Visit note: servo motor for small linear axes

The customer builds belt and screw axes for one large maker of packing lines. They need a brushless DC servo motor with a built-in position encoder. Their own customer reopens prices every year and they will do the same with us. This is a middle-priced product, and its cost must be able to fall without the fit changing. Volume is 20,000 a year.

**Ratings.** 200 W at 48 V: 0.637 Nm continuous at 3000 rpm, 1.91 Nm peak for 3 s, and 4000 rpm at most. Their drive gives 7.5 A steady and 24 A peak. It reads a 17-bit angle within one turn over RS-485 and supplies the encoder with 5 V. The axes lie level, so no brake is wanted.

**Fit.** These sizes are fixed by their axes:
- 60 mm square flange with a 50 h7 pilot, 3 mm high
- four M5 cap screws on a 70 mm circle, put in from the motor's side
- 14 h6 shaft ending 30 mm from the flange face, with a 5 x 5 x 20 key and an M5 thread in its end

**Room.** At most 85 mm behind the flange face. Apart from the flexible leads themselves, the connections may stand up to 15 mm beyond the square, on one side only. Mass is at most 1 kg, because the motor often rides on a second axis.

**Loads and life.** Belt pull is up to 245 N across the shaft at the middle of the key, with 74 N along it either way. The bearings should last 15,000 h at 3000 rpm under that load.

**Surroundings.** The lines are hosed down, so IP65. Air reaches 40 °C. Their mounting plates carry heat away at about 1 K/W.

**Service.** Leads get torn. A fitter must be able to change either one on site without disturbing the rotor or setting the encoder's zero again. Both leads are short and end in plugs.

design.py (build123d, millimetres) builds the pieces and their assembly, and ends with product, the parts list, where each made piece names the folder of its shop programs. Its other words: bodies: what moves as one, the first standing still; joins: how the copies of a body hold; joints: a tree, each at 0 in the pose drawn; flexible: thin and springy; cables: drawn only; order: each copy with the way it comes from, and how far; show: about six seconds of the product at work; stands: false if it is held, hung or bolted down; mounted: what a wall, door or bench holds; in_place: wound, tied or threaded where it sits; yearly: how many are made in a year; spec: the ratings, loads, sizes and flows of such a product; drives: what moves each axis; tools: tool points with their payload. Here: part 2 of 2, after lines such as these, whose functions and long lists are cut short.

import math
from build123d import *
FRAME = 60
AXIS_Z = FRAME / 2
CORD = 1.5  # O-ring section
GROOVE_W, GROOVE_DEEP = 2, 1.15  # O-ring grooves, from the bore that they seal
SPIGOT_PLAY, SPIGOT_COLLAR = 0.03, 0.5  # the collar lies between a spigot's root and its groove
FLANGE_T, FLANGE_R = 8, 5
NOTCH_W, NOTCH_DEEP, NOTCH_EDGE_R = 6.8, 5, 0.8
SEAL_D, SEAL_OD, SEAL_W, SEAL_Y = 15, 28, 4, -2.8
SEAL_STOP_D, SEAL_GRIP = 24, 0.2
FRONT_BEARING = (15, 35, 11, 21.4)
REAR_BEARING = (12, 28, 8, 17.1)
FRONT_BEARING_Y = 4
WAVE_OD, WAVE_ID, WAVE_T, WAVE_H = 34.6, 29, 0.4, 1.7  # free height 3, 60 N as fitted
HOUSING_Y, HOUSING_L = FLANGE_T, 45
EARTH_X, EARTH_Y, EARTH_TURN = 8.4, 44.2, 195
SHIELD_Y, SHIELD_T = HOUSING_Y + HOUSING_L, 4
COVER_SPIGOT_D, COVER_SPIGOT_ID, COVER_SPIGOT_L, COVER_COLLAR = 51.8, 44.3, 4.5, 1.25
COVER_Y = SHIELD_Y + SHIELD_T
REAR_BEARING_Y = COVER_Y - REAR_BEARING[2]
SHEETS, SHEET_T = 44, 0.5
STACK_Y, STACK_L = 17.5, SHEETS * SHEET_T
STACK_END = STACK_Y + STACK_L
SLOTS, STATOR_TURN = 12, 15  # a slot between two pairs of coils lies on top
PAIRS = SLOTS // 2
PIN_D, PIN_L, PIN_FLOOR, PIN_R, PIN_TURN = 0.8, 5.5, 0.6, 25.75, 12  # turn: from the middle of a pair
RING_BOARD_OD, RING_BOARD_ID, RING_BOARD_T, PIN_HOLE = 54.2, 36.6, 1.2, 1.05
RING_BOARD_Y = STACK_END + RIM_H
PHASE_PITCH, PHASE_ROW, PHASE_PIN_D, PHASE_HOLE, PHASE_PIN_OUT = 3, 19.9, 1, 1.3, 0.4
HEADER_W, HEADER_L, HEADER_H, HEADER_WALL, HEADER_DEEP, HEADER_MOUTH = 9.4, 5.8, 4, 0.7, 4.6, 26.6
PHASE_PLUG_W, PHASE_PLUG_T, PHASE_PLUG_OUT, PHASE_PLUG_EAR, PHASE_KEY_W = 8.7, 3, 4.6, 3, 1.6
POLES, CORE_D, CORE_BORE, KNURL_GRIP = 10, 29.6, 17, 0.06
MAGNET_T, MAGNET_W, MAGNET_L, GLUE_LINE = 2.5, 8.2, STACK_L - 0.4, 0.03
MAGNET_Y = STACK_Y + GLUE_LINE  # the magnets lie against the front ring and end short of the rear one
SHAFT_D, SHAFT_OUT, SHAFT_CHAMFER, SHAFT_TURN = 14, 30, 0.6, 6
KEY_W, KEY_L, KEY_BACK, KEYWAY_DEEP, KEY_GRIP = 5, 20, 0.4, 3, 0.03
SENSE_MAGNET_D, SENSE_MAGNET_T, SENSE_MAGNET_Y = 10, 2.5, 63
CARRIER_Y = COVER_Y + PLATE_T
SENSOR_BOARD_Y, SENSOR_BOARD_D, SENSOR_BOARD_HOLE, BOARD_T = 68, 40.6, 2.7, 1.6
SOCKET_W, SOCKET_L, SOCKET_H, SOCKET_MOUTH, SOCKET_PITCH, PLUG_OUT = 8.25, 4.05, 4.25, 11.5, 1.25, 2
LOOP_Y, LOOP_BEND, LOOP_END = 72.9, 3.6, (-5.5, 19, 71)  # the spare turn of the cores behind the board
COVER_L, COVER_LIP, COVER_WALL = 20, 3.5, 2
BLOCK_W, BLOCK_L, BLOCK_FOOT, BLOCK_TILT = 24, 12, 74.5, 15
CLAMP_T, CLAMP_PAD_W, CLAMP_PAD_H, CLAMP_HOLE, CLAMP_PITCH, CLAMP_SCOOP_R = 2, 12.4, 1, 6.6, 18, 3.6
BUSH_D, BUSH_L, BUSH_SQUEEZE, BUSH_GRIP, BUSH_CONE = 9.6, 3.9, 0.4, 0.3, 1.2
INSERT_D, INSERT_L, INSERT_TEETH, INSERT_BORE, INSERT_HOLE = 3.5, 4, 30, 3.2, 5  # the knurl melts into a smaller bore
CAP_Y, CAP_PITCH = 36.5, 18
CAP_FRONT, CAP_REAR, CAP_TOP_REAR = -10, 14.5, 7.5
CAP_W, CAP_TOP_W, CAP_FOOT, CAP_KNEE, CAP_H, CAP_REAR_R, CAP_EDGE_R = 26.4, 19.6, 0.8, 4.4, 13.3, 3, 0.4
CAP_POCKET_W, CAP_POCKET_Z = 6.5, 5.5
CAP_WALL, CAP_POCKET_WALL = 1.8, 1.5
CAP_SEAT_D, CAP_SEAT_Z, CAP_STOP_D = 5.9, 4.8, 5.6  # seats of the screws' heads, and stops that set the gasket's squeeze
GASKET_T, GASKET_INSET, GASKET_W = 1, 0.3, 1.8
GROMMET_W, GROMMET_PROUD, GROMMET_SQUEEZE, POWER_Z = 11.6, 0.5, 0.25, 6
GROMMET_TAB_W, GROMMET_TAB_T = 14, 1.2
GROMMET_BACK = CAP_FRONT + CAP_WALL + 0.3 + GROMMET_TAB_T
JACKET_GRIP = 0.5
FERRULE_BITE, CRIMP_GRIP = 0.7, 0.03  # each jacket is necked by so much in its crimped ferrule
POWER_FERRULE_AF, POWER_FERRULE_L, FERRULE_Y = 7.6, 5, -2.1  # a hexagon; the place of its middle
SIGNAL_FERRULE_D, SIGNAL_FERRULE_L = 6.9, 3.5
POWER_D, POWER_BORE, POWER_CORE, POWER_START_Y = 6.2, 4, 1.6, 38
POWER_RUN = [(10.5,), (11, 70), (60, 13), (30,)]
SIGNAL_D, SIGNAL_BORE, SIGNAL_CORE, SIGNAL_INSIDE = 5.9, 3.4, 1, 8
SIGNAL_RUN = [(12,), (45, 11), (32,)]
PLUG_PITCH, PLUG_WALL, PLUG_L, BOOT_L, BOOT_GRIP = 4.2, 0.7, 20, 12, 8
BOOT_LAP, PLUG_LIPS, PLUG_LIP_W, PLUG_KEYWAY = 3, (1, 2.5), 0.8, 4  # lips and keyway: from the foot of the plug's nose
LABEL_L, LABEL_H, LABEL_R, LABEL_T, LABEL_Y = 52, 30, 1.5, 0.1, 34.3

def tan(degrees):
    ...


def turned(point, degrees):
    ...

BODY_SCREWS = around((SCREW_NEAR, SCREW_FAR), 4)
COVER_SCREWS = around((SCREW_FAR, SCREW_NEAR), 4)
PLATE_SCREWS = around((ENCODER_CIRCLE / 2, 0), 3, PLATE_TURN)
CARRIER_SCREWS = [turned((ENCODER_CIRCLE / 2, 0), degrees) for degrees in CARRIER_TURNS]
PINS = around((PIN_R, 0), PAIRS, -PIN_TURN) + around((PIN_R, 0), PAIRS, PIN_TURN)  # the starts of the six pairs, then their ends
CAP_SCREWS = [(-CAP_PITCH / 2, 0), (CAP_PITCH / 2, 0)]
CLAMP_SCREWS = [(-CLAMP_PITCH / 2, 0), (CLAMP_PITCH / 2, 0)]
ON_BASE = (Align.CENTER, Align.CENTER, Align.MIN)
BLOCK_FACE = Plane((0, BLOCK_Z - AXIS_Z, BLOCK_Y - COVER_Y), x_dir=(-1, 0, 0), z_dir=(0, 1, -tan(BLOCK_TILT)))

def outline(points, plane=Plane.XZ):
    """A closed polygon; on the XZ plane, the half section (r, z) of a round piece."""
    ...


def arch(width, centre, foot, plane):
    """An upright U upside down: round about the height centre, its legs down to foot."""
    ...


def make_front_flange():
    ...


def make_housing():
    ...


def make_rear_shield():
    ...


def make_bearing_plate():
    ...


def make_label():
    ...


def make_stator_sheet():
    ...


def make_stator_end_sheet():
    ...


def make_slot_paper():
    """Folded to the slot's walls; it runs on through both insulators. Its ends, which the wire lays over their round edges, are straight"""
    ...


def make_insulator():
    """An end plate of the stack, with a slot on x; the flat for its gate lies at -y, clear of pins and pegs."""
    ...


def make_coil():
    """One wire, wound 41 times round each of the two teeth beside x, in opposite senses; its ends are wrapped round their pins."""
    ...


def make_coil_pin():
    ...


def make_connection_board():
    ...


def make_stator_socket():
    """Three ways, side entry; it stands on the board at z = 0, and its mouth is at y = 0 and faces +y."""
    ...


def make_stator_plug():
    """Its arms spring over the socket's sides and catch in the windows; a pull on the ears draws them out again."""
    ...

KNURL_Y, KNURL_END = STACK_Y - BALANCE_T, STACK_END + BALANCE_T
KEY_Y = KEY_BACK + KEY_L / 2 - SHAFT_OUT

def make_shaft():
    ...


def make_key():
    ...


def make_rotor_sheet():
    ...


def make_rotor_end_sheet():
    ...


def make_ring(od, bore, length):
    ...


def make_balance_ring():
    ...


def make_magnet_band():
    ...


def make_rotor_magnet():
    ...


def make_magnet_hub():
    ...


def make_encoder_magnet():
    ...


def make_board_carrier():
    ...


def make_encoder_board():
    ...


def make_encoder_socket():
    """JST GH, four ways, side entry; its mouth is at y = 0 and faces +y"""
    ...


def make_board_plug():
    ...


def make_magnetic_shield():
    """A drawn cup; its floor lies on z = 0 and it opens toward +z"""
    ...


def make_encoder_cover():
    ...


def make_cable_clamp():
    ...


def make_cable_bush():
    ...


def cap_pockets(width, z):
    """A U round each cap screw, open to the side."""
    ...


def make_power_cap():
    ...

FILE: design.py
def make_cap_gasket():
    front, inside = CAP_FRONT - GROMMET_PROUD, GROMMET_BACK - GROMMET_TAB_T
    wide, long = CAP_W - 2 * GASKET_INSET, CAP_REAR - CAP_FRONT - 2 * GASKET_INSET
    pads = cap_pockets(CAP_POCKET_W + 2 * CAP_POCKET_WALL, 0)
    with BuildPart() as gasket:
        with BuildSketch():
            with Locations((0, (CAP_FRONT + CAP_REAR) / 2)):
                Rectangle(wide, long)
                RectangleRounded(wide - 2 * GASKET_W, long - 2 * GASKET_W, 1, mode=Mode.SUBTRACT)
            add(pads)
            with Locations((0, (CAP_FRONT + CAP_REAR) / 2)):
                RectangleRounded(wide, long, 0.5, mode=Mode.INTERSECT)
            with Locations(*CAP_SCREWS):
                Circle(CAP_STOP_D / 2 + 0.1, mode=Mode.SUBTRACT)
        extrude(amount=GASKET_T)
        # grommet in the cap's arch; behind the wall it has two tabs
        extrude(arch(GROMMET_W, POWER_Z, 0, Plane.XZ.offset(-front)), front - GROMMET_BACK)
        fillet(gasket.faces().sort_by(Axis.Y)[0].edges().filter_by(lambda e: e.center().Z > 0.1), CAP_EDGE_R)
        with Locations((0, inside, 0)):
            Box(GROMMET_TAB_W, GROMMET_TAB_T, POWER_Z, align=(Align.CENTER, Align.MIN, Align.MIN))
        with BuildSketch(Plane.XZ.offset(-front)):
            with Locations((0, POWER_Z)):
                Circle((POWER_D - JACKET_GRIP) / 2)
        extrude(amount=front - GROMMET_BACK, mode=Mode.SUBTRACT)
    return gasket.part


# ---------------------------------------------------------------- leads


def stations(run):
    """Frames along a lead that starts up z and bends toward +y: its start, each bend's middle, each end."""
    frames = [Location()]
    for part in run:
        if len(part) == 1:
            frames.append(frames[-1] * Pos(0, 0, part[0]))
        else:
            half = Pos(0, part[0], 0) * Rot(-part[1] / 2, 0, 0) * Pos(0, -part[0], 0)
            frames += [frames[-1] * half, frames[-1] * half * half]
    return frames


def make_jacket(run, d, bore, crimp_at, crimp_l):
    """Drawn as crimped: necked for crimp_l, from crimp_at behind its inner end."""
    points = iter([frame.position for frame in stations(run)])
    with BuildPart() as jacket:
        with BuildLine() as path:
            here = next(points)
            for part in run:
                here = (Line(here, next(points)) if len(part) == 1 else ThreePointArc(here, next(points), next(points))) @ 1
        with BuildSketch():
            Circle(d / 2)
            Circle(bore / 2, mode=Mode.SUBTRACT)
        sweep(path=path.wire())
        with BuildSketch(Plane.XY.offset(crimp_at)):
            Circle(d)
            Circle((d - FERRULE_BITE) / 2, mode=Mode.SUBTRACT)
        extrude(amount=crimp_l, mode=Mode.SUBTRACT)
    return jacket.part


def make_power_ferrule():
    with BuildPart() as ferrule:
        with BuildSketch():
            RegularPolygon(POWER_FERRULE_AF / 2, 6, major_radius=False, rotation=30)
            Circle((POWER_D - FERRULE_BITE) / 2 - CRIMP_GRIP, mode=Mode.SUBTRACT)
        extrude(amount=POWER_FERRULE_L)
    return ferrule.part


def make_encoder_ferrule():
    return make_ring(SIGNAL_FERRULE_D, SIGNAL_D - FERRULE_BITE - 2 * CRIMP_GRIP, SIGNAL_FERRULE_L)


def make_lead_plug(columns, jacket_d):
    """A sealed two-row latching plug with its boot; z = 0 is the end of the jacket"""
    wide, deep, back = columns * PLUG_PITCH + 2 * PLUG_WALL, 2 * (PLUG_PITCH + PLUG_WALL), BOOT_L - BOOT_GRIP
    with BuildPart() as plug:
        revolve(outline([(jacket_d / 2, -BOOT_GRIP), (jacket_d / 2 + PLUG_WALL, -BOOT_GRIP), (deep / 2 - 0.2, back), (jacket_d / 2, back)]), Axis.Z)
        with BuildSketch(Plane.XY.offset(back - PLUG_WALL)):  # the boot laps over the plug's back
            RectangleRounded(wide + 2 * PLUG_WALL, deep + 2 * PLUG_WALL, 2 * PLUG_WALL)
            Circle(jacket_d / 2, mode=Mode.SUBTRACT)
        extrude(amount=BOOT_LAP)
        with BuildSketch(Plane.XY.offset(back)):
            RectangleRounded(wide, deep, PLUG_WALL)
        extrude(amount=PLUG_L / 2)
        nose = back + PLUG_L / 2
        with BuildSketch(Plane.XY.offset(nose)):  # one closed nose round all contacts
            RectangleRounded(wide - 2 * PLUG_WALL, deep - 2 * PLUG_WALL, PLUG_WALL)
        extrude(amount=PLUG_L / 2)
        for lip in PLUG_LIPS:  # the seal round the nose
            with BuildSketch(Plane.XY.offset(nose + lip)):
                RectangleRounded(wide - PLUG_WALL, deep - PLUG_WALL, PLUG_WALL)
            extrude(amount=PLUG_LIP_W)
        with BuildSketch(Plane.XY.offset(nose)):  # contacts
            with GridLocations(PLUG_PITCH, PLUG_PITCH, columns, 2):
                Circle(PLUG_PITCH / 4)
        extrude(amount=PLUG_L / 2, mode=Mode.SUBTRACT)
        with BuildSketch(Plane.XY.offset(nose + PLUG_KEYWAY)):  # keyway, ahead of the seal
            with Locations((wide / 2 - PLUG_WALL, 0)):
                Rectangle(2 * PLUG_WALL, PLUG_PITCH / 2)
        extrude(amount=PLUG_L / 2, mode=Mode.SUBTRACT)
        y, z = deep / 2, back + PLUG_L / 4
        extrude(outline([(y, z), (y + 2.4, z - 2), (y + 2.4, z + 11), (y + 0.6, z + 9), (y + 1.2, z + 9), (y + 1.2, z + 2), (y, z + 2)], Plane.YZ), 1.6, both=True)  # latch
    return plug.part


# ---------------------------------------------------------------- standard parts

CAP_HEADS = {2.5: (4.5, 2), 3: (5.5, 2.5)}  # ISO 4762: head diameter, key


def make_cap_screw(d, length):
    head, key = CAP_HEADS[d]
    with BuildPart() as screw:
        revolve(outline([(0, -length), (0.38 * d, -length), (d / 2, 0.12 * d - length), (d / 2, 0), (head / 2, 0), (head / 2, 0.9 * d),
                         (head / 2 - 0.09 * d, d), (0, d)]), Axis.Z)
        with BuildSketch(Plane.XY.offset(d)):
            RegularPolygon(key / 2, 6, major_radius=False)
        extrude(amount=-0.55 * d, mode=Mode.SUBTRACT)
    return screw.part


LOCK_WASHER, EARTH_WASHER = (3.1, 5.6, 1), (2.6, 5.1, 0.6)  # DIN 7980 M3 and DIN 127 M2.5, pressed flat


def make_lock_washer(bore, od, thickness):
    with BuildPart() as washer:
        Cylinder(od / 2, thickness, align=ON_BASE)
        Hole(bore / 2)
        with Locations(Location((od / 2, 0, thickness / 2), (30, 0, 0))):
            Box(od, 0.2, 4 * thickness, mode=Mode.SUBTRACT)
    return washer.part


def make_insert():
    """Its straight knurl stands out of the core, which has the size of the hole."""
    with BuildPart() as insert:
        with BuildSketch():
            Polygon(*[turned((INSERT_D / 2 if k % 2 else INSERT_BORE / 2, 0), k * 180 / INSERT_TEETH) for k in range(2 * INSERT_TEETH)], align=None)
            Circle(2.5 / 2, mode=Mode.SUBTRACT)
        extrude(amount=-INSERT_L)
    return insert.part


def make_inner_ring(bearing):
    bore, _, width, shoulder = bearing
    return make_ring(shoulder, bore, width)


def make_outer_ring(bearing):
    """With the seals, which close the room down to the inner ring."""
    _, outside, width, shoulder = bearing
    with BuildPart() as ring:
        Cylinder(outside / 2, width, align=ON_BASE)
        chamfer(ring.edges().filter_by(GeomType.CIRCLE), 0.3)
        Hole(shoulder / 2 + 0.1)
    return ring.part


def make_wave_washer():
    wave = (WAVE_H - WAVE_T) / 2
    rims = [Edge.make_spline([(*turned((d / 2, 0), a), wave + wave * math.cos(math.radians(3 * a))) for a in range(0, 360, 10)], periodic=True)
            for d in (WAVE_ID, WAVE_OD)]
    with BuildPart() as washer:
        extrude(Face.make_surface_from_curves(*rims), amount=WAVE_T, dir=(0, 0, 1))
    return washer.part


def make_o_ring(bore):
    with BuildPart() as ring:
        Torus((bore + CORD) / 2, CORD / 2)
    return ring.part


SEAL_RIM, SEAL_LIP, SEAL_HOLLOW, SEAL_RIB_W = 1.6, 2.4, 2.4, 3


def make_shaft_seal():
    """Its open side, with four ribs in the hollow, is at z = 0 and faces the load."""
    r, outer = SEAL_D / 2, (SEAL_OD + SEAL_GRIP) / 2
    with BuildPart() as seal:
        revolve(outline([
            (r + 0.4, 0.2), (r + SEAL_LIP - 0.3, 0.2), (r + SEAL_LIP, 0.5), (r + SEAL_LIP, SEAL_HOLLOW), (outer - SEAL_RIM - 0.2, SEAL_HOLLOW),
            (outer - SEAL_RIM, 0), (outer - 0.2, 0), (outer, 0.2), (outer, SEAL_W - 0.4), (outer - 0.4, SEAL_W),
            (r - 0.1, SEAL_W), (r - 0.1, SEAL_W - 0.3), (r + 0.9, SEAL_HOLLOW + 0.3), (r - 0.15, 1.1), (r - 0.15, 0.8)]), Axis.Z)
        with BuildSketch(Plane.XY.offset(SEAL_HOLLOW)):
            with PolarLocations((r + SEAL_LIP + outer - SEAL_RIM) / 2, 4):
                Rectangle(SEAL_RIB_W, SEAL_RIB_W)
        extrude(amount=-0.8)
    return seal.part


TAG_RING, TAG_T, TAG_BEND, TAG_TAIL, TAG_W, TAG_RISE = 4.8, 0.3, 3.5, 6.5, 2.5, 30  # solder tag M2.5
TAG_TAIL_AT = Location((TAG_BEND, 0, TAG_T / 2), (0, -TAG_RISE, 0))
TAG_EYE_AT = TAG_TAIL_AT * Pos(TAG_TAIL - TAG_W / 2, 0, 0)


def make_earth_tag():
    with BuildPart() as tag:
        Cylinder(TAG_RING / 2, TAG_T, align=ON_BASE)
        Box(TAG_BEND, TAG_W, TAG_T, align=(Align.MIN, Align.CENTER, Align.MIN))
        with Locations(Location((TAG_BEND, 0, TAG_T / 2), (90, 0, 0))):
            Cylinder(TAG_T / 2, TAG_W)
        with Locations(TAG_TAIL_AT):
            Box(TAG_TAIL - TAG_W / 2, TAG_W, TAG_T, align=(Align.MIN, Align.CENTER, Align.CENTER))
        with Locations(TAG_EYE_AT):
            Cylinder(TAG_W / 2, TAG_T)
            Cylinder(0.6, 3 * TAG_T, mode=Mode.SUBTRACT)
        Cylinder(2.7 / 2, 3 * TAG_T, mode=Mode.SUBTRACT)
    return tag.part


# ---------------------------------------------------------------- places


def at(station, point=(0, 0), turn=0):
    """On the motor's axis, or beside it, with z toward the rear."""
    return Location(Plane((0, station, AXIS_Z), x_dir=(-1, 0, 0), z_dir=(0, 1, 0))) * Pos(*point) * Rot(0, 0, turn)


def on_rotor(station, turn=0):
    return at(station, turn=turn - SHAFT_TURN)


FLIP = Rot(0, 180, 0)
ON_CAP = Pos(0, CAP_Y, FRAME)
ON_BLOCK = at(COVER_Y) * Location(BLOCK_FACE)
AT_EARTH = Pos(EARTH_X, EARTH_Y, FRAME) * Rot(0, 0, EARTH_TURN)
AT_SOCKET = at(SENSOR_BOARD_Y + BOARD_T, (0, SOCKET_MOUTH))
AT_HEADER = at(RING_BOARD_Y + RING_BOARD_T, (0, HEADER_MOUTH))
POWER_START = Location((0, POWER_START_Y, FRAME + POWER_Z), (90, 0, 0))
SIGNAL_START = ON_BLOCK * Pos(0, 0, -SIGNAL_INSIDE)
POWER_CRIMP = POWER_START_Y - CAP_Y - FERRULE_Y - POWER_FERRULE_L / 2  # from the jacket's inner end to its ferrule
SIGNAL_CRIMP = SIGNAL_INSIDE + BUSH_SQUEEZE - BUSH_L - SIGNAL_FERRULE_L
FRONT_O_RING, REAR_O_RING, COVER_O_RING = 51, 52, 49  # bores

if __name__ == "__main__":
    stator_sheet, rotor_sheet, insulator, coil, pin = make_stator_sheet(), make_rotor_sheet(), make_insulator(), make_coil(), make_coil_pin()
    paper = make_slot_paper()
    magnet, balance_ring, lock_washer, insert = make_rotor_magnet(), make_balance_ring(), make_lock_washer(*LOCK_WASHER), make_insert()
    body_screw, cap_screw = make_cap_screw(3, 10), make_cap_screw(3, 8)
    cover_screw, short_screw, board_screw = make_cap_screw(2.5, 8), make_cap_screw(2.5, 6), make_cap_screw(2.5, 18)
    assembly = Compound(children=[
        at(HOUSING_Y) * make_housing(),  # Housing-1
        at(0) * make_front_flange(),  # Front flange-1
        at(SHIELD_Y) * make_rear_shield(),  # Rear shield-1
        *[at(NOTCH_DEEP - LOCK_WASHER[2], p) * lock_washer for p in BODY_SCREWS],  # Lock washer
        *[at(NOTCH_DEEP - LOCK_WASHER[2], p) * FLIP * body_screw for p in BODY_SCREWS],  # Flange screw
        *[at(COVER_Y, p) * body_screw for p in BODY_SCREWS],  # Shield screw
        at(FLANGE_T + SPIGOT_COLLAR + GROOVE_W / 2) * make_o_ring(FRONT_O_RING),  # Flange O-ring-1
        at(SHIELD_Y - SPIGOT_COLLAR - GROOVE_W / 2) * make_o_ring(REAR_O_RING),  # Shield O-ring-1
        at(COVER_Y + COVER_COLLAR + GROOVE_W / 2) * make_o_ring(COVER_O_RING),  # Cover O-ring-1
        at(SEAL_Y) * make_shaft_seal(),  # Shaft seal-1
        at(FRONT_BEARING_Y - WAVE_H) * make_wave_washer(),  # Wave washer-1
        at(FRONT_BEARING_Y) * make_outer_ring(FRONT_BEARING),  # Front bearing outer ring-1
        at(FRONT_BEARING_Y) * make_inner_ring(FRONT_BEARING),  # Front bearing inner ring-1
        at(REAR_BEARING_Y) * make_outer_ring(REAR_BEARING),  # Rear bearing outer ring-1
        at(REAR_BEARING_Y) * make_inner_ring(REAR_BEARING),  # Rear bearing inner ring-1
        at(COVER_Y) * make_bearing_plate(),  # Bearing plate-1
        *[at(CARRIER_Y, p) * short_screw for p in PLATE_SCREWS],  # Plate screw
        *[at(STACK_Y + k * SHEET_T, turn=STATOR_TURN) * stator_sheet for k in range(SHEETS - 1)],  # Stator sheet
        at(STACK_END - SHEET_T, turn=STATOR_TURN) * make_stator_end_sheet(),  # Stator end sheet-1
        at(STACK_Y, turn=2 * STATOR_TURN) * FLIP * insulator,  # Insulator-1
        at(STACK_END) * insulator,  # Insulator-2
        *[at(STACK_Y + STACK_L / 2, turn=STATOR_TURN + k * 360 / SLOTS) * paper for k in range(SLOTS)],  # Slot paper
        *[at(STACK_Y + STACK_L / 2, turn=k * 360 / PAIRS) * coil for k in range(PAIRS)],  # Coil
        *[at(STACK_END + PIN_FLOOR, p) * pin for p in PINS],  # Coil pin
        at(RING_BOARD_Y) * make_connection_board(),  # Connection board-1
        AT_HEADER * make_stator_socket(),  # Stator socket-1
        AT_HEADER * make_stator_plug(),  # Stator plug-1
        on_rotor(0) * make_shaft(),  # Shaft-1
        on_rotor(KEY_Y) * Location((0, SHAFT_D / 2 - KEYWAY_DEEP, 0), (-90, 0, 0)) * make_key(),  # Key-1
        *[on_rotor(STACK_Y + k * SHEET_T) * rotor_sheet for k in range(SHEETS - 1)],  # Rotor sheet
        on_rotor(STACK_END - SHEET_T) * make_rotor_end_sheet(),  # Rotor end sheet-1
        *[on_rotor(y) * balance_ring for y in (KNURL_Y, STACK_END)],  # Balance ring
        *[on_rotor(MAGNET_Y, k * 360 / POLES) * magnet for k in range(POLES)],  # Rotor magnet
        on_rotor(MAGNET_Y) * make_magnet_band(),  # Magnet band-1
        on_rotor(COVER_Y) * make_magnet_hub(),  # Magnet hub-1
        on_rotor(SENSE_MAGNET_Y) * make_encoder_magnet(),  # Encoder magnet-1
        at(CARRIER_Y) * make_board_carrier(),  # Board carrier-1
        at(SENSOR_BOARD_Y) * make_encoder_board(),  # Encoder board-1
        *[at(SENSOR_BOARD_Y + BOARD_T, p) * board_screw for p in CARRIER_SCREWS],  # Board screw
        AT_SOCKET * make_encoder_socket(),  # Board socket-1
        AT_SOCKET * make_board_plug(),  # Board plug-1
        at(COVER_Y + COVER_L - COVER_WALL) * FLIP * make_magnetic_shield(),  # Magnetic shield-1
        at(COVER_Y) * make_encoder_cover(),  # Encoder cover-1
        *[at(COVER_Y + COVER_LIP, p) * cover_screw for p in COVER_SCREWS],  # Cover screw
        *[ON_BLOCK * Pos(*p) * insert for p in CLAMP_SCREWS],  # Insert
        ON_BLOCK * Pos(0, 0, BUSH_SQUEEZE - BUSH_L) * make_cable_bush(),  # Cable bush-1
        ON_BLOCK * make_cable_clamp(),  # Cable clamp-1
        *[ON_BLOCK * Pos(*p, CLAMP_T) * short_screw for p in CLAMP_SCREWS],  # Clamp screw
        SIGNAL_START * make_jacket(SIGNAL_RUN, SIGNAL_D, SIGNAL_BORE, SIGNAL_CRIMP, SIGNAL_FERRULE_L),  # Encoder cable-1
        SIGNAL_START * Pos(0, 0, SIGNAL_CRIMP) * make_encoder_ferrule(),  # Encoder ferrule-1
        SIGNAL_START * stations(SIGNAL_RUN)[-1] * make_lead_plug(3, SIGNAL_D),  # Encoder plug-1
        AT_EARTH * make_earth_tag(),  # Earth tag-1
        AT_EARTH * Pos(0, 0, TAG_T) * make_lock_washer(*EARTH_WASHER),  # Earth washer-1
        AT_EARTH * Pos(0, 0, TAG_T + EARTH_WASHER[2]) * make_cap_screw(2.5, 4),  # Earth screw-1
        ON_CAP * make_cap_gasket(),  # Cap gasket-1
        ON_CAP * make_power_cap(),  # Power cap-1
        *[ON_CAP * Pos(*p, CAP_SEAT_Z) * cap_screw for p in CAP_SCREWS],  # Cap screw
        POWER_START * make_jacket(POWER_RUN, POWER_D, POWER_BORE, POWER_CRIMP, POWER_FERRULE_L),  # Power cable-1
        POWER_START * Pos(0, 0, POWER_CRIMP) * make_power_ferrule(),  # Power ferrule-1
        POWER_START * stations(POWER_RUN)[-1] * make_lead_plug(2, POWER_D),  # Power plug-1
        Location(Plane((AXIS_Z, LABEL_Y, AXIS_Z), x_dir=(0, 1, 0), z_dir=(1, 0, 0))) * make_label(),  # Label-1
    ])


def copies(name, count):
    return [f"{name}-{k + 1}" for k in range(count)]


def rounded(vector):
    return [round(v, 2) for v in vector]


def through(place):
    """A point of a core, which runs along the place's z."""
    return ["frame", rounded(place.position), [round(v, 3) for v in Plane(place).z_dir]]


def core(d, colour, start, run, lay, inner):
    """One core: from its inner end, through the jacket at lay from its middle, to the plug."""
    frames = stations(run)
    frames.append(frames[-1] * Pos(0, 0, BOOT_L - BOOT_GRIP))
    return {"d": d, "finish": f"{colour} plastic", "through": [["frame", list(p), list(way)] for p, way in inner] + [through(start * f * Pos(*lay)) for f in frames]}


def phase_core(colour, way):
    """Up from the stator's plug and forward in a quarter circle; the outer two lean in toward the jacket."""
    start = (AT_HEADER * Pos(-way * PHASE_PITCH, PHASE_PLUG_OUT, HEADER_H / 2)).position
    lay = (way * P, 0) if way else (0, P)
    bend, heading = FRAME + POWER_Z + lay[1] - start.Z, Vector(-way * tan(CORE_LEAN), -1, 0).normalized()
    return core(POWER_CORE, colour, POWER_START, POWER_RUN, lay, [(rounded(start), UP), (rounded(start + (heading + Vector(UP)) * bend), rounded(heading))])


def earth_core():
    """From the tag's eye in one arc into the jacket, under the phases."""
    start, lay = (AT_EARTH * TAG_EYE_AT).position, (0, -P)
    chord = ((POWER_START * Pos(*lay)).position - start).normalized()
    heading = chord * 2 * chord.dot(Vector(FRONT)) - Vector(FRONT)
    return core(POWER_CORE, "green", POWER_START, POWER_RUN, lay, [(rounded(start), rounded(heading))])


def signal_core(colour, way, lay):
    """From the plug once round behind the board, so that the cover comes off with the lead plugged in, and up through the cup's window."""
    place = lambda point, station, heading: (rounded(at(station, point).position), (-heading[0], 0, heading[1]))
    start, plug_y = (way * SOCKET_PITCH, SOCKET_MOUTH + PLUG_OUT), SENSOR_BOARD_Y + BOARD_T + SOCKET_H / 2
    pivot = (1.5 * SOCKET_PITCH + LOOP_BEND, start[1])
    radius, joins = math.hypot(*pivot) + pivot[0] - start[0], math.degrees(math.atan2(pivot[1], pivot[0]))
    on_loop = lambda degrees, station: place(turned((radius, 0), degrees), station, turned((0, -1), degrees))
    window = SIGNAL_START * Pos(*lay, -LOOP_BEND / 2)
    return core(SIGNAL_CORE, colour, SIGNAL_START, SIGNAL_RUN, lay, [
        place(start, plug_y, (0, 1)), on_loop(joins, (plug_y + LOOP_Y) / 2), *[on_loop(degrees, LOOP_Y) for degrees in range(40, -221, -52)],
        place((LOOP_END[0], LOOP_END[1] + lay[0]), LOOP_END[2] + lay[1], (1, 0)), through(window)[1:]])


P, S = 0.72 * POWER_CORE, 0.6 * SIGNAL_CORE  # how far the cores lie off their jacket's middle
CORE_LEAN = 15
FRONT, REAR, UP = [0, -1, 0], [0, 1, 0], [0, 0, 1]
BLOCK_UP = [0, -math.sin(math.radians(BLOCK_TILT)), math.cos(math.radians(BLOCK_TILT))]
STATOR_SHEETS = [*copies("Stator sheet", SHEETS - 1), "Stator end sheet-1"]
ROTOR_SHEETS = [*copies("Rotor sheet", SHEETS - 1), "Rotor end sheet-1"]
PAPERS, COILS, COIL_PINS, MAGNETS = copies("Slot paper", SLOTS), copies("Coil", PAIRS), copies("Coil pin", 2 * PAIRS), copies("Rotor magnet", POLES)

LOCKED_SCREWS = [*[(screw, "Housing-1") for screw in copies("Shield screw", 4) + copies("Cap screw", 2)],
                 *[(screw, "Rear shield-1") for screw in copies("Plate screw", 3) + copies("Board screw", 3) + copies("Cover screw", 4)],
                 *zip(copies("Clamp screw", 2), copies("Insert", 2))]


def put(names, way, travel):
    return {"put": [names] if isinstance(names, str) else names, "from": way, "travel": travel}


def thread(d, pitch, start, end):
    return {"male": False, "d": d, "pitch": pitch, "from": list(start), "to": list(end)}


product = {
    "name": "Servo motor, 60 mm flange, 200 W, 48 V, with 17-bit magnetic encoder",
    "yearly": 20000,
    "pieces": {
        "Housing": {"folder": "housing", "material": "aluminium 6063-T6", "finish": "black paint"},
        # The flange is black all over but for its turned mounting face and the rim of its pilot
        "Front flange": {"folder": "front_flange", "material": "aluminium A380", "finish": "aluminium", "inside": "black paint"},
        "Rear shield": {"folder": "rear_shield", "material": "aluminium A380", "finish": "black paint"},
        "Shaft": {"folder": "shaft", "material": "steel C45", "finish": "bright steel"},
        "Stator sheet": {"folder": "stator_sheet", "material": "electrical steel M400-50A", "finish": "steel"},
        "Stator end sheet": {"folder": "stator_end_sheet", "material": "electrical steel M400-50A", "finish": "steel"},
        "Rotor end sheet": {"folder": "rotor_end_sheet", "material": "electrical steel M400-50A", "finish": "steel"},
        "Rotor sheet": {"folder": "rotor_sheet", "material": "electrical steel M400-50A", "finish": "steel"},
        "Balance ring": {"folder": "balance_ring", "material": "brass C260", "finish": "brass"},
        "Insulator": {"folder": "insulator", "material": "PPS-GF40", "finish": "black plastic"},
        "Connection board": {"folder": "connection_board", "material": "FR4", "finish": "green"},
        "Bearing plate": {"folder": "bearing_plate", "material": "steel DC01", "finish": "zinc steel"},
        "Magnet hub": {"folder": "magnet_hub", "material": "aluminium 7075-T6", "finish": "aluminium"},
        "Board carrier": {"folder": "board_carrier", "material": "PBT-GF30", "finish": "black plastic"},
        "Encoder board": {"folder": "encoder_board", "material": "FR4", "finish": "green"},
        "Magnetic shield": {"folder": "magnetic_shield", "material": "steel DC01", "finish": "zinc steel"},
        "Encoder cover": {"folder": "encoder_cover", "material": "PA6-GF30", "finish": "black plastic"},
        "Cable clamp": {"folder": "cable_clamp", "material": "PA6-GF30", "finish": "black plastic"},
        "Cable bush": {"folder": "cable_bush", "material": "rubber NBR", "finish": "black rubber"},
        "Power cap": {"folder": "power_cap", "material": "PA6-GF30 V0", "finish": "black plastic"},
        "Cap gasket": {"folder": "cap_gasket", "material": "rubber NBR", "finish": "black rubber"},
        "Label": {"folder": "label", "material": "PET", "finish": "white plastic"},
        # Wire and paper are bought; the maker lines the slots, needle-winds the teeth in pairs and varnishes the stator. Each pair is one solid
        "Coil": {"bought": "enamelled copper wire 0.5 mm, class H, 2 x 41 turns, 0.47 ohm", "material": "copper", "finish": "copper", "grams": 9.3},
        "Slot paper": {"bought": "aramid slot paper 0.18, class H", "material": "aramid paper", "finish": "#e8e0c8 plastic", "grams": 0.1, "flexible": True},
        "Coil pin": {"bought": "knurled terminal pin 0.8 x 5.5, tinned brass", "material": "brass", "finish": "tinned", "grams": 0.02},
        "Stator socket": {"bought": "keyed side-entry board socket, 3 ways, 3 mm pitch, 10 A steady, 20 A for 10 s, 125 C", "material": "PPS-GF40",
                          "finish": "black plastic", "grams": 0.5},
        "Stator plug": {"bought": "keyed latching crimp plug, 3 ways, 3 mm pitch, 10 A steady, 20 A for 10 s, 125 C", "material": "PPS-GF40",
                        "finish": "white plastic", "grams": 0.6},
        "Rotor magnet": {"bought": f"arc magnet N45SH, {MAGNET_W} x {MAGNET_T} x {MAGNET_L:g}, nickel plated", "material": "neodymium", "finish": "nickel", "grams": 3.3},
        "Magnet band": {"bought": "glass banding tape 0.1, with epoxy, two turns and a lap", "material": "glass fibre", "finish": "#d8cf9f plastic", "grams": 1},
        "Encoder magnet": {"bought": "disc magnet N35SH, 150 C, 10 x 2.5, magnetised across", "material": "neodymium", "finish": "nickel", "grams": 1.5},
        "Front bearing outer ring": {"bought": "BEARING 6202", "grams": 31},
        "Front bearing inner ring": {"bought": "BEARING 6202", "grams": 14},
        "Rear bearing outer ring": {"bought": "BEARING 6001", "grams": 15},
        "Rear bearing inner ring": {"bought": "BEARING 6001", "grams": 7},
        "Wave washer": {"bought": "wave spring washer for bearing 6202, 34.6 x 29 x 0.4, 60 N", "material": "spring steel", "finish": "bright steel",
                        "grams": 0.88, "flexible": True},
        "Shaft seal": {"bought": "slim rotary shaft seal 15 x 28 x 4, rubber covered, with dust lip, FKM", "material": "rubber FKM", "finish": "black rubber", "grams": 3.5},
        "Flange O-ring": {"bought": f"ORING {FRONT_O_RING}x{CORD}"},
        "Shield O-ring": {"bought": f"ORING {REAR_O_RING}x{CORD}"},
        "Cover O-ring": {"bought": f"ORING {COVER_O_RING}x{CORD}"},
        "Key": {"bought": "parallel key DIN6885 5 x 5 x 20 with M3 jacking hole, steel C45", "material": "steel C45", "finish": "bright steel", "grams": 3.4,
                "threads": [thread(3, 0.5, (0, 0, KEY_W), (0, 0, 0))]},
        "Lock washer": {"bought": "spring lock washer M3, DIN 7980, square section, 3.1 x 5.6 x 1", "material": "zinc steel", "finish": "zinc steel", "grams": 0.1},
        "Earth washer": {"bought": "spring lock washer M2.5, DIN 127 B, 2.6 x 5.1 x 0.6", "material": "stainless steel 304", "finish": "stainless steel", "grams": 0.06},
        "Flange screw": {"bought": "ISO4762 M3x10", "finish": "zinc steel"},
        "Shield screw": {"bought": "ISO4762 M3x10", "finish": "zinc steel"},
        "Cap screw": {"bought": "ISO4762 M3x8", "finish": "zinc steel"},
        "Cover screw": {"bought": "ISO4762 M2.5x8", "finish": "stainless steel"},
        "Clamp screw": {"bought": "ISO4762 M2.5x6", "finish": "stainless steel"},
        "Plate screw": {"bought": "ISO4762 M2.5x6", "finish": "stainless steel"},
        "Board screw": {"bought": "ISO4762 M2.5x18", "finish": "stainless steel"},
        "Earth screw": {"bought": "ISO4762 M2.5x4", "finish": "stainless steel"},
        "Insert": {"bought": "knurled brass heat-set insert M2.5 x 4, 3.5 outside, for a hole of 3.2", "material": "brass", "finish": "brass", "grams": 0.15,
                   "threads": [thread(2.5, 0.45, (0, 0, 0), (0, 0, -INSERT_L))]},
        "Earth tag": {"bought": "solder tag M2.5, tail bent up 30 deg", "material": "brass, tinned", "finish": "tinned", "grams": 0.08},
        "Board socket": {"bought": "JST GH socket SM04B-GHS-TB, 4 ways, 1 A, 105 C", "material": "PA6", "finish": "white plastic", "grams": 0.2},
        "Board plug": {"bought": "JST GH plug GHR-04V-S, 4 ways, 1 A, 105 C", "material": "PA6", "finish": "white plastic", "grams": 0.1},
        "Power cable": {"bought": "PVC jacket of cable 4 x 0.75 mm2 with FEP cores, 6.2 mm, 105 C", "material": "PVC", "finish": "black rubber", "flexible": True, "grams": 4},
        "Encoder cable": {"bought": "jacket of shielded PVC cable 2 x 2 x 0.14 mm2, 5.9 mm, 105 C", "material": "PVC", "finish": "black rubber", "flexible": True, "grams": 2.5},
        "Power ferrule": {"bought": "crimp sleeve for 6.2 mm cable, 5 long, brass, crimped hexagonal", "material": "brass", "finish": "brass", "grams": 1.1},
        "Encoder ferrule": {"bought": "crimp ferrule for 5.9 mm cable, 3.5 long, brass", "material": "brass", "finish": "brass", "grams": 0.5},
        "Power plug": {"bought": "sealed latching plug, 4 ways, 4.2 mm pitch, 9 A steady, IP65 when mated, with glue-lined boot", "material": "PA6",
                       "finish": "black plastic", "grams": 4},
        "Encoder plug": {"bought": "sealed latching plug, 6 ways, 4.2 mm pitch, IP65 when mated, with glue-lined boot", "material": "PA6",
                         "finish": "black plastic", "grams": 4.5},
    },
    "bodies": {
        "frame": ["Housing-1"],
        "rotor": ["Shaft-1", "Key-1", *ROTOR_SHEETS, *copies("Balance ring", 2), *MAGNETS, "Magnet band-1", "Front bearing inner ring-1",
                  "Rear bearing inner ring-1", "Magnet hub-1", "Encoder magnet-1"],
    },

    "joins": [
        *[[a, b, "press"] for stack in (STATOR_SHEETS, ROTOR_SHEETS) for a, b in zip(stack, stack[1:])],  # the interlocks
        *[[sheet, "Housing-1", "press"] for sheet in STATOR_SHEETS],  # shrunk into the housing at 150 C
        *[[c, i, "tie"] for c in COILS for i in copies("Insulator", 2)],
        *[[paper, COILS[(k + 1) // 2 % PAIRS], "glue"] for k, paper in enumerate(PAPERS)],  # the varnish
        *[[p, "Insulator-2", "press"] for p in COIL_PINS],
        *[[p, c, "solder"] for p, c in zip(COIL_PINS, 2 * COILS)],
        *[[p, "Connection board-1", "solder"] for p in COIL_PINS],
        ["Stator socket-1", "Connection board-1", "solder"],
        ["Stator plug-1", "Stator socket-1", "snap"],
        *[[part, "Shaft-1", "press"] for part in (*ROTOR_SHEETS, *copies("Balance ring", 2), "Front bearing inner ring-1", "Rear bearing inner ring-1",
                                                   "Key-1", "Magnet hub-1")],
        *[[m, "Balance ring-1", "glue"] for m in MAGNETS],
        *[[ring, sheet, "glue"] for ring, sheet in zip(copies("Balance ring", 2), (ROTOR_SHEETS[0], ROTOR_SHEETS[-1]))],  # with the magnets' epoxy
        *[["Magnet band-1", m, "glue"] for m in MAGNETS],
        ["Encoder magnet-1", "Magnet hub-1", "glue"],
        ["Rear bearing outer ring-1", "Rear shield-1", "glue"],  # retaining compound, against creep and end float
        *[[screw, into, "glue"] for screw, into in LOCKED_SCREWS],  # thread lock, which also seals the cap's screws
        ["Shaft seal-1", "Front flange-1", "press"],
        ["Board socket-1", "Encoder board-1", "solder"],
        ["Board plug-1", "Board socket-1", "press"],  # it latches
        ["Magnetic shield-1", "Encoder cover-1", "glue"],
        *[[i, "Encoder cover-1", "press"] for i in copies("Insert", 2)],  # knurled, and melted in
        ["Cable bush-1", "Encoder cover-1", "press"],
        ["Encoder cable-1", "Cable bush-1", "press"],
        ["Power cable-1", "Cap gasket-1", "press"],
        ["Encoder ferrule-1", "Encoder cable-1", "crimp"],
        ["Power ferrule-1", "Power cable-1", "crimp"],
        # A plug's contacts are crimped on the cores, and its glue-lined boot is shrunk over plug and jacket
        ["Encoder plug-1", "Encoder cable-1", "crimp"],
        ["Power plug-1", "Power cable-1", "crimp"],
        ["Label-1", "Housing-1", "glue"],
    ],
    "joints": [{"name": "shaft", "type": "hinge", "on": "frame", "moves": "rotor", "at": [0, 0, AXIS_Z], "axis": FRONT}],
    # Each phase is two pairs of coils in parallel, in star: 13 A/mm2 at 5.2 A, and 16 mm2 of copper in a slot of 43.
    # Warm, it gives 0.122 Nm/A and 7.4 V per 1000 rpm; 1.91 Nm takes 16.5 A, and at 3000 rpm 33 of the drive's 34 V.
    # At rated load, on a plate of 1 K/W in air of 40 C, it loses 25 W in copper and 12 W else: case 77 C, winding 93 C, and 130 C after 3 s of peak.
    "drives": [{"joint": "shaft", "by": ["Coil-1", "Rotor magnet-1"], "rated": 0.637, "peak": 1.91, "speed": 4000 * 6, "brake": False}],
    "tools": [{"on": "Shaft-1", "at": [0, KEY_Y, AXIS_Z], "payload_kg": 25}],
    # Supply, all from the separate 48 V drive (7.5 A steady, 24 A peak); fuse and stop circuit belong to it and to the machine:
    # - phases, 48 V, 5.2 A rated, 16.5 A for 3 s: power plug pins 1 to 3, red U, yellow V, blue W, 0.75 mm2, to the stator's plug and socket,
    #   the connection board, its pins and the coils
    # - earth: power plug pin 4, green and yellow, to the tag on a bare spot of the housing
    # - encoder, 5 V, 0.1 A: encoder plug pin 1 red and pin 2 black, to the board's socket and its 3.3 V regulator
    # - angle, RS-485: pin 5 blue and pin 6 yellow, from the board's line driver to the drive's encoder input
    # There is no brake, fan, Hall sensor or thermistor; the drive's I2t limit guards the winding.
    "cables": [
        phase_core("red", -1),
        phase_core("yellow", 0),
        phase_core("blue", 1),
        earth_core(),
        signal_core("red", 1.5, (-S, -S)),
        signal_core("black", 0.5, (-S, S)),
        signal_core("blue", -0.5, (S, S)),
        signal_core("yellow", -1.5, (S, -S)),
    ],
    "order": [
        put("Housing-1", UP, 10),
        {"group": "stator", "steps": [
            {"group": "stator stack", "steps": [put(sheet, REAR, 5) for sheet in STATOR_SHEETS]},  # stacked in the die
            put("@stator stack", REAR, 5),
            put("Insulator-1", FRONT, 6),
            put("Insulator-2", REAR, 6),
            put(PAPERS, REAR, 30),
            put(COIL_PINS, REAR, 8),
            {"put": COILS, "in_place": "wound"},
            {"group": "connection board", "steps": [put("Connection board-1", REAR, 5), put("Stator socket-1", REAR, 5)]},
            put("@connection board", REAR, 8)]},
        put("@stator", REAR, 45),  # clocked by the teeth, with the socket under the housing's slot
        {"group": "flange", "steps": [
            put("Front flange-1", FRONT, 10),
            put("Flange O-ring-1", REAR, 8),
            put("Wave washer-1", REAR, 15)]},
        put("@flange", FRONT, 10),
        put(copies("Lock washer", 4), FRONT, 10),
        put(copies("Flange screw", 4), FRONT, 18),
        {"group": "rotor", "steps": [
            put("Shaft-1", UP, 10),
            put("Balance ring-1", REAR, 48),
            {"group": "rotor stack", "steps": [put(sheet, REAR, 5) for sheet in ROTOR_SHEETS]},  # stacked in the die
            put("@rotor stack", REAR, 48),
            *[put(m, list(Plane(on_rotor(0, k * 360 / POLES)).x_dir), 8) for k, m in enumerate(MAGNETS)],
            put("Balance ring-2", REAR, 25),
            {"put": ["Magnet band-1"], "in_place": "wound"},  # then the rotor is balanced and magnetised
            put(["Front bearing inner ring-1", "Front bearing outer ring-1"], FRONT, 50),
            {"group": "shield", "steps": [
                put("Rear shield-1", REAR, 10),
                put(["Rear bearing inner ring-1", "Rear bearing outer ring-1"], REAR, 15),
                put("Bearing plate-1", REAR, 10),
                put(copies("Plate screw", 3), REAR, 12),
                put("Shield O-ring-1", FRONT, 8),
                put("Cover O-ring-1", REAR, 8)]},
            put("@shield", REAR, 16),
            put("Magnet hub-1", REAR, 10)]},  # the shaft's tip stands on the anvil, so the bearings' balls carry none of the press
        # The rotor is guided at both ends against the magnets' pull: the shaft's end runs in a guide bush, 14 by 28, that stands in the
        # empty seal seat and takes it 10 before the magnets reach the stack, and the press's ram holds the hub by its groove.
        put("@rotor", REAR, 90),
        put(copies("Shield screw", 4), REAR, 15),
        # The lead comes with its stator plug crimped on and its earth core on the tag.
        put("Stator plug-1", UP, 14),
        put("Earth tag-1", UP, 10),
        put("Earth washer-1", UP, 10),
        put("Earth screw-1", UP, 10),
        {"group": "power lead", "steps": [
            put("Cap gasket-1", UP, 10),
            {"put": ["Power cable-1"], "in_place": "threaded"},
            put("Power ferrule-1", REAR, 8),
            put("Power plug-1", list(Plane(POWER_START * stations(POWER_RUN)[-1]).z_dir), 12)]},
        put("@power lead", UP, 15),
        put("Power cap-1", UP, 16),
        put(copies("Cap screw", 2), UP, 20),
        put("Shaft seal-1", FRONT, 35),
        put("Key-1", list(Plane(on_rotor(0)).y_dir), 8),
        put("Encoder magnet-1", REAR, 6),
        put("Board carrier-1", REAR, 12),
        {"group": "encoder board", "steps": [put("Encoder board-1", REAR, 5), put("Board socket-1", REAR, 5)]},
        put("@encoder board", REAR, 8),
        put(copies("Board screw", 3), REAR, 22),
        put("Board plug-1", UP, 6),
        {"group": "cover", "steps": [
            put("Encoder cover-1", REAR, 10),
            put(copies("Insert", 2), BLOCK_UP, 8),
            put("Magnetic shield-1", FRONT, 22),
            {"group": "encoder lead", "steps": [
                put("Encoder cable-1", UP, 10),
                *[put(part, [-v for v in BLOCK_UP], 14) for part in ("Cable clamp-1", "Cable bush-1", "Encoder ferrule-1")],
                put("Encoder plug-1", list(Plane(SIGNAL_START * stations(SIGNAL_RUN)[-1]).z_dir), 12)]},
            put("@encoder lead", BLOCK_UP, 12),
            put(copies("Clamp screw", 2), BLOCK_UP, 10)]},
        put("@cover", REAR, 22),
        put(copies("Cover screw", 4), REAR, 26),
        put("Label-1", [1, 0, 0], 8),
    ],
    "show": [{"move": {"shaft": 90}, "seconds": 0.7}, {"move": {"shaft": 180}, "seconds": 0.7}, {"move": {"shaft": -90}, "seconds": 1},
             {"move": {"shaft": 1080}, "seconds": 2.4, "steady": True}, {"move": {"shaft": 720}, "seconds": 1.2}],
    "stands": False,
    "mounted": ["Front flange-1"],
    "spec": {
        "grams": 850,
        "size": [FRAME, SHAFT_OUT + COVER_Y + COVER_L, None],
        "volts": 48, "watts": 200, "ip": 65,
        "mates": [["Front flange-1", "PCD 70"], ["Shaft-1", "M5"]],
        "loads": [{"on": "Shaft-1", "newtons": 245, "way": [0, 0, -1], "at": [0, KEY_Y, AXIS_Z]},
                  {"on": "Shaft-1", "newtons": 74, "way": REAR, "at": [0, -SHAFT_OUT, AXIS_Z]},
                  {"joint": "shaft", "newton_metres": 1.91}],
    },
}
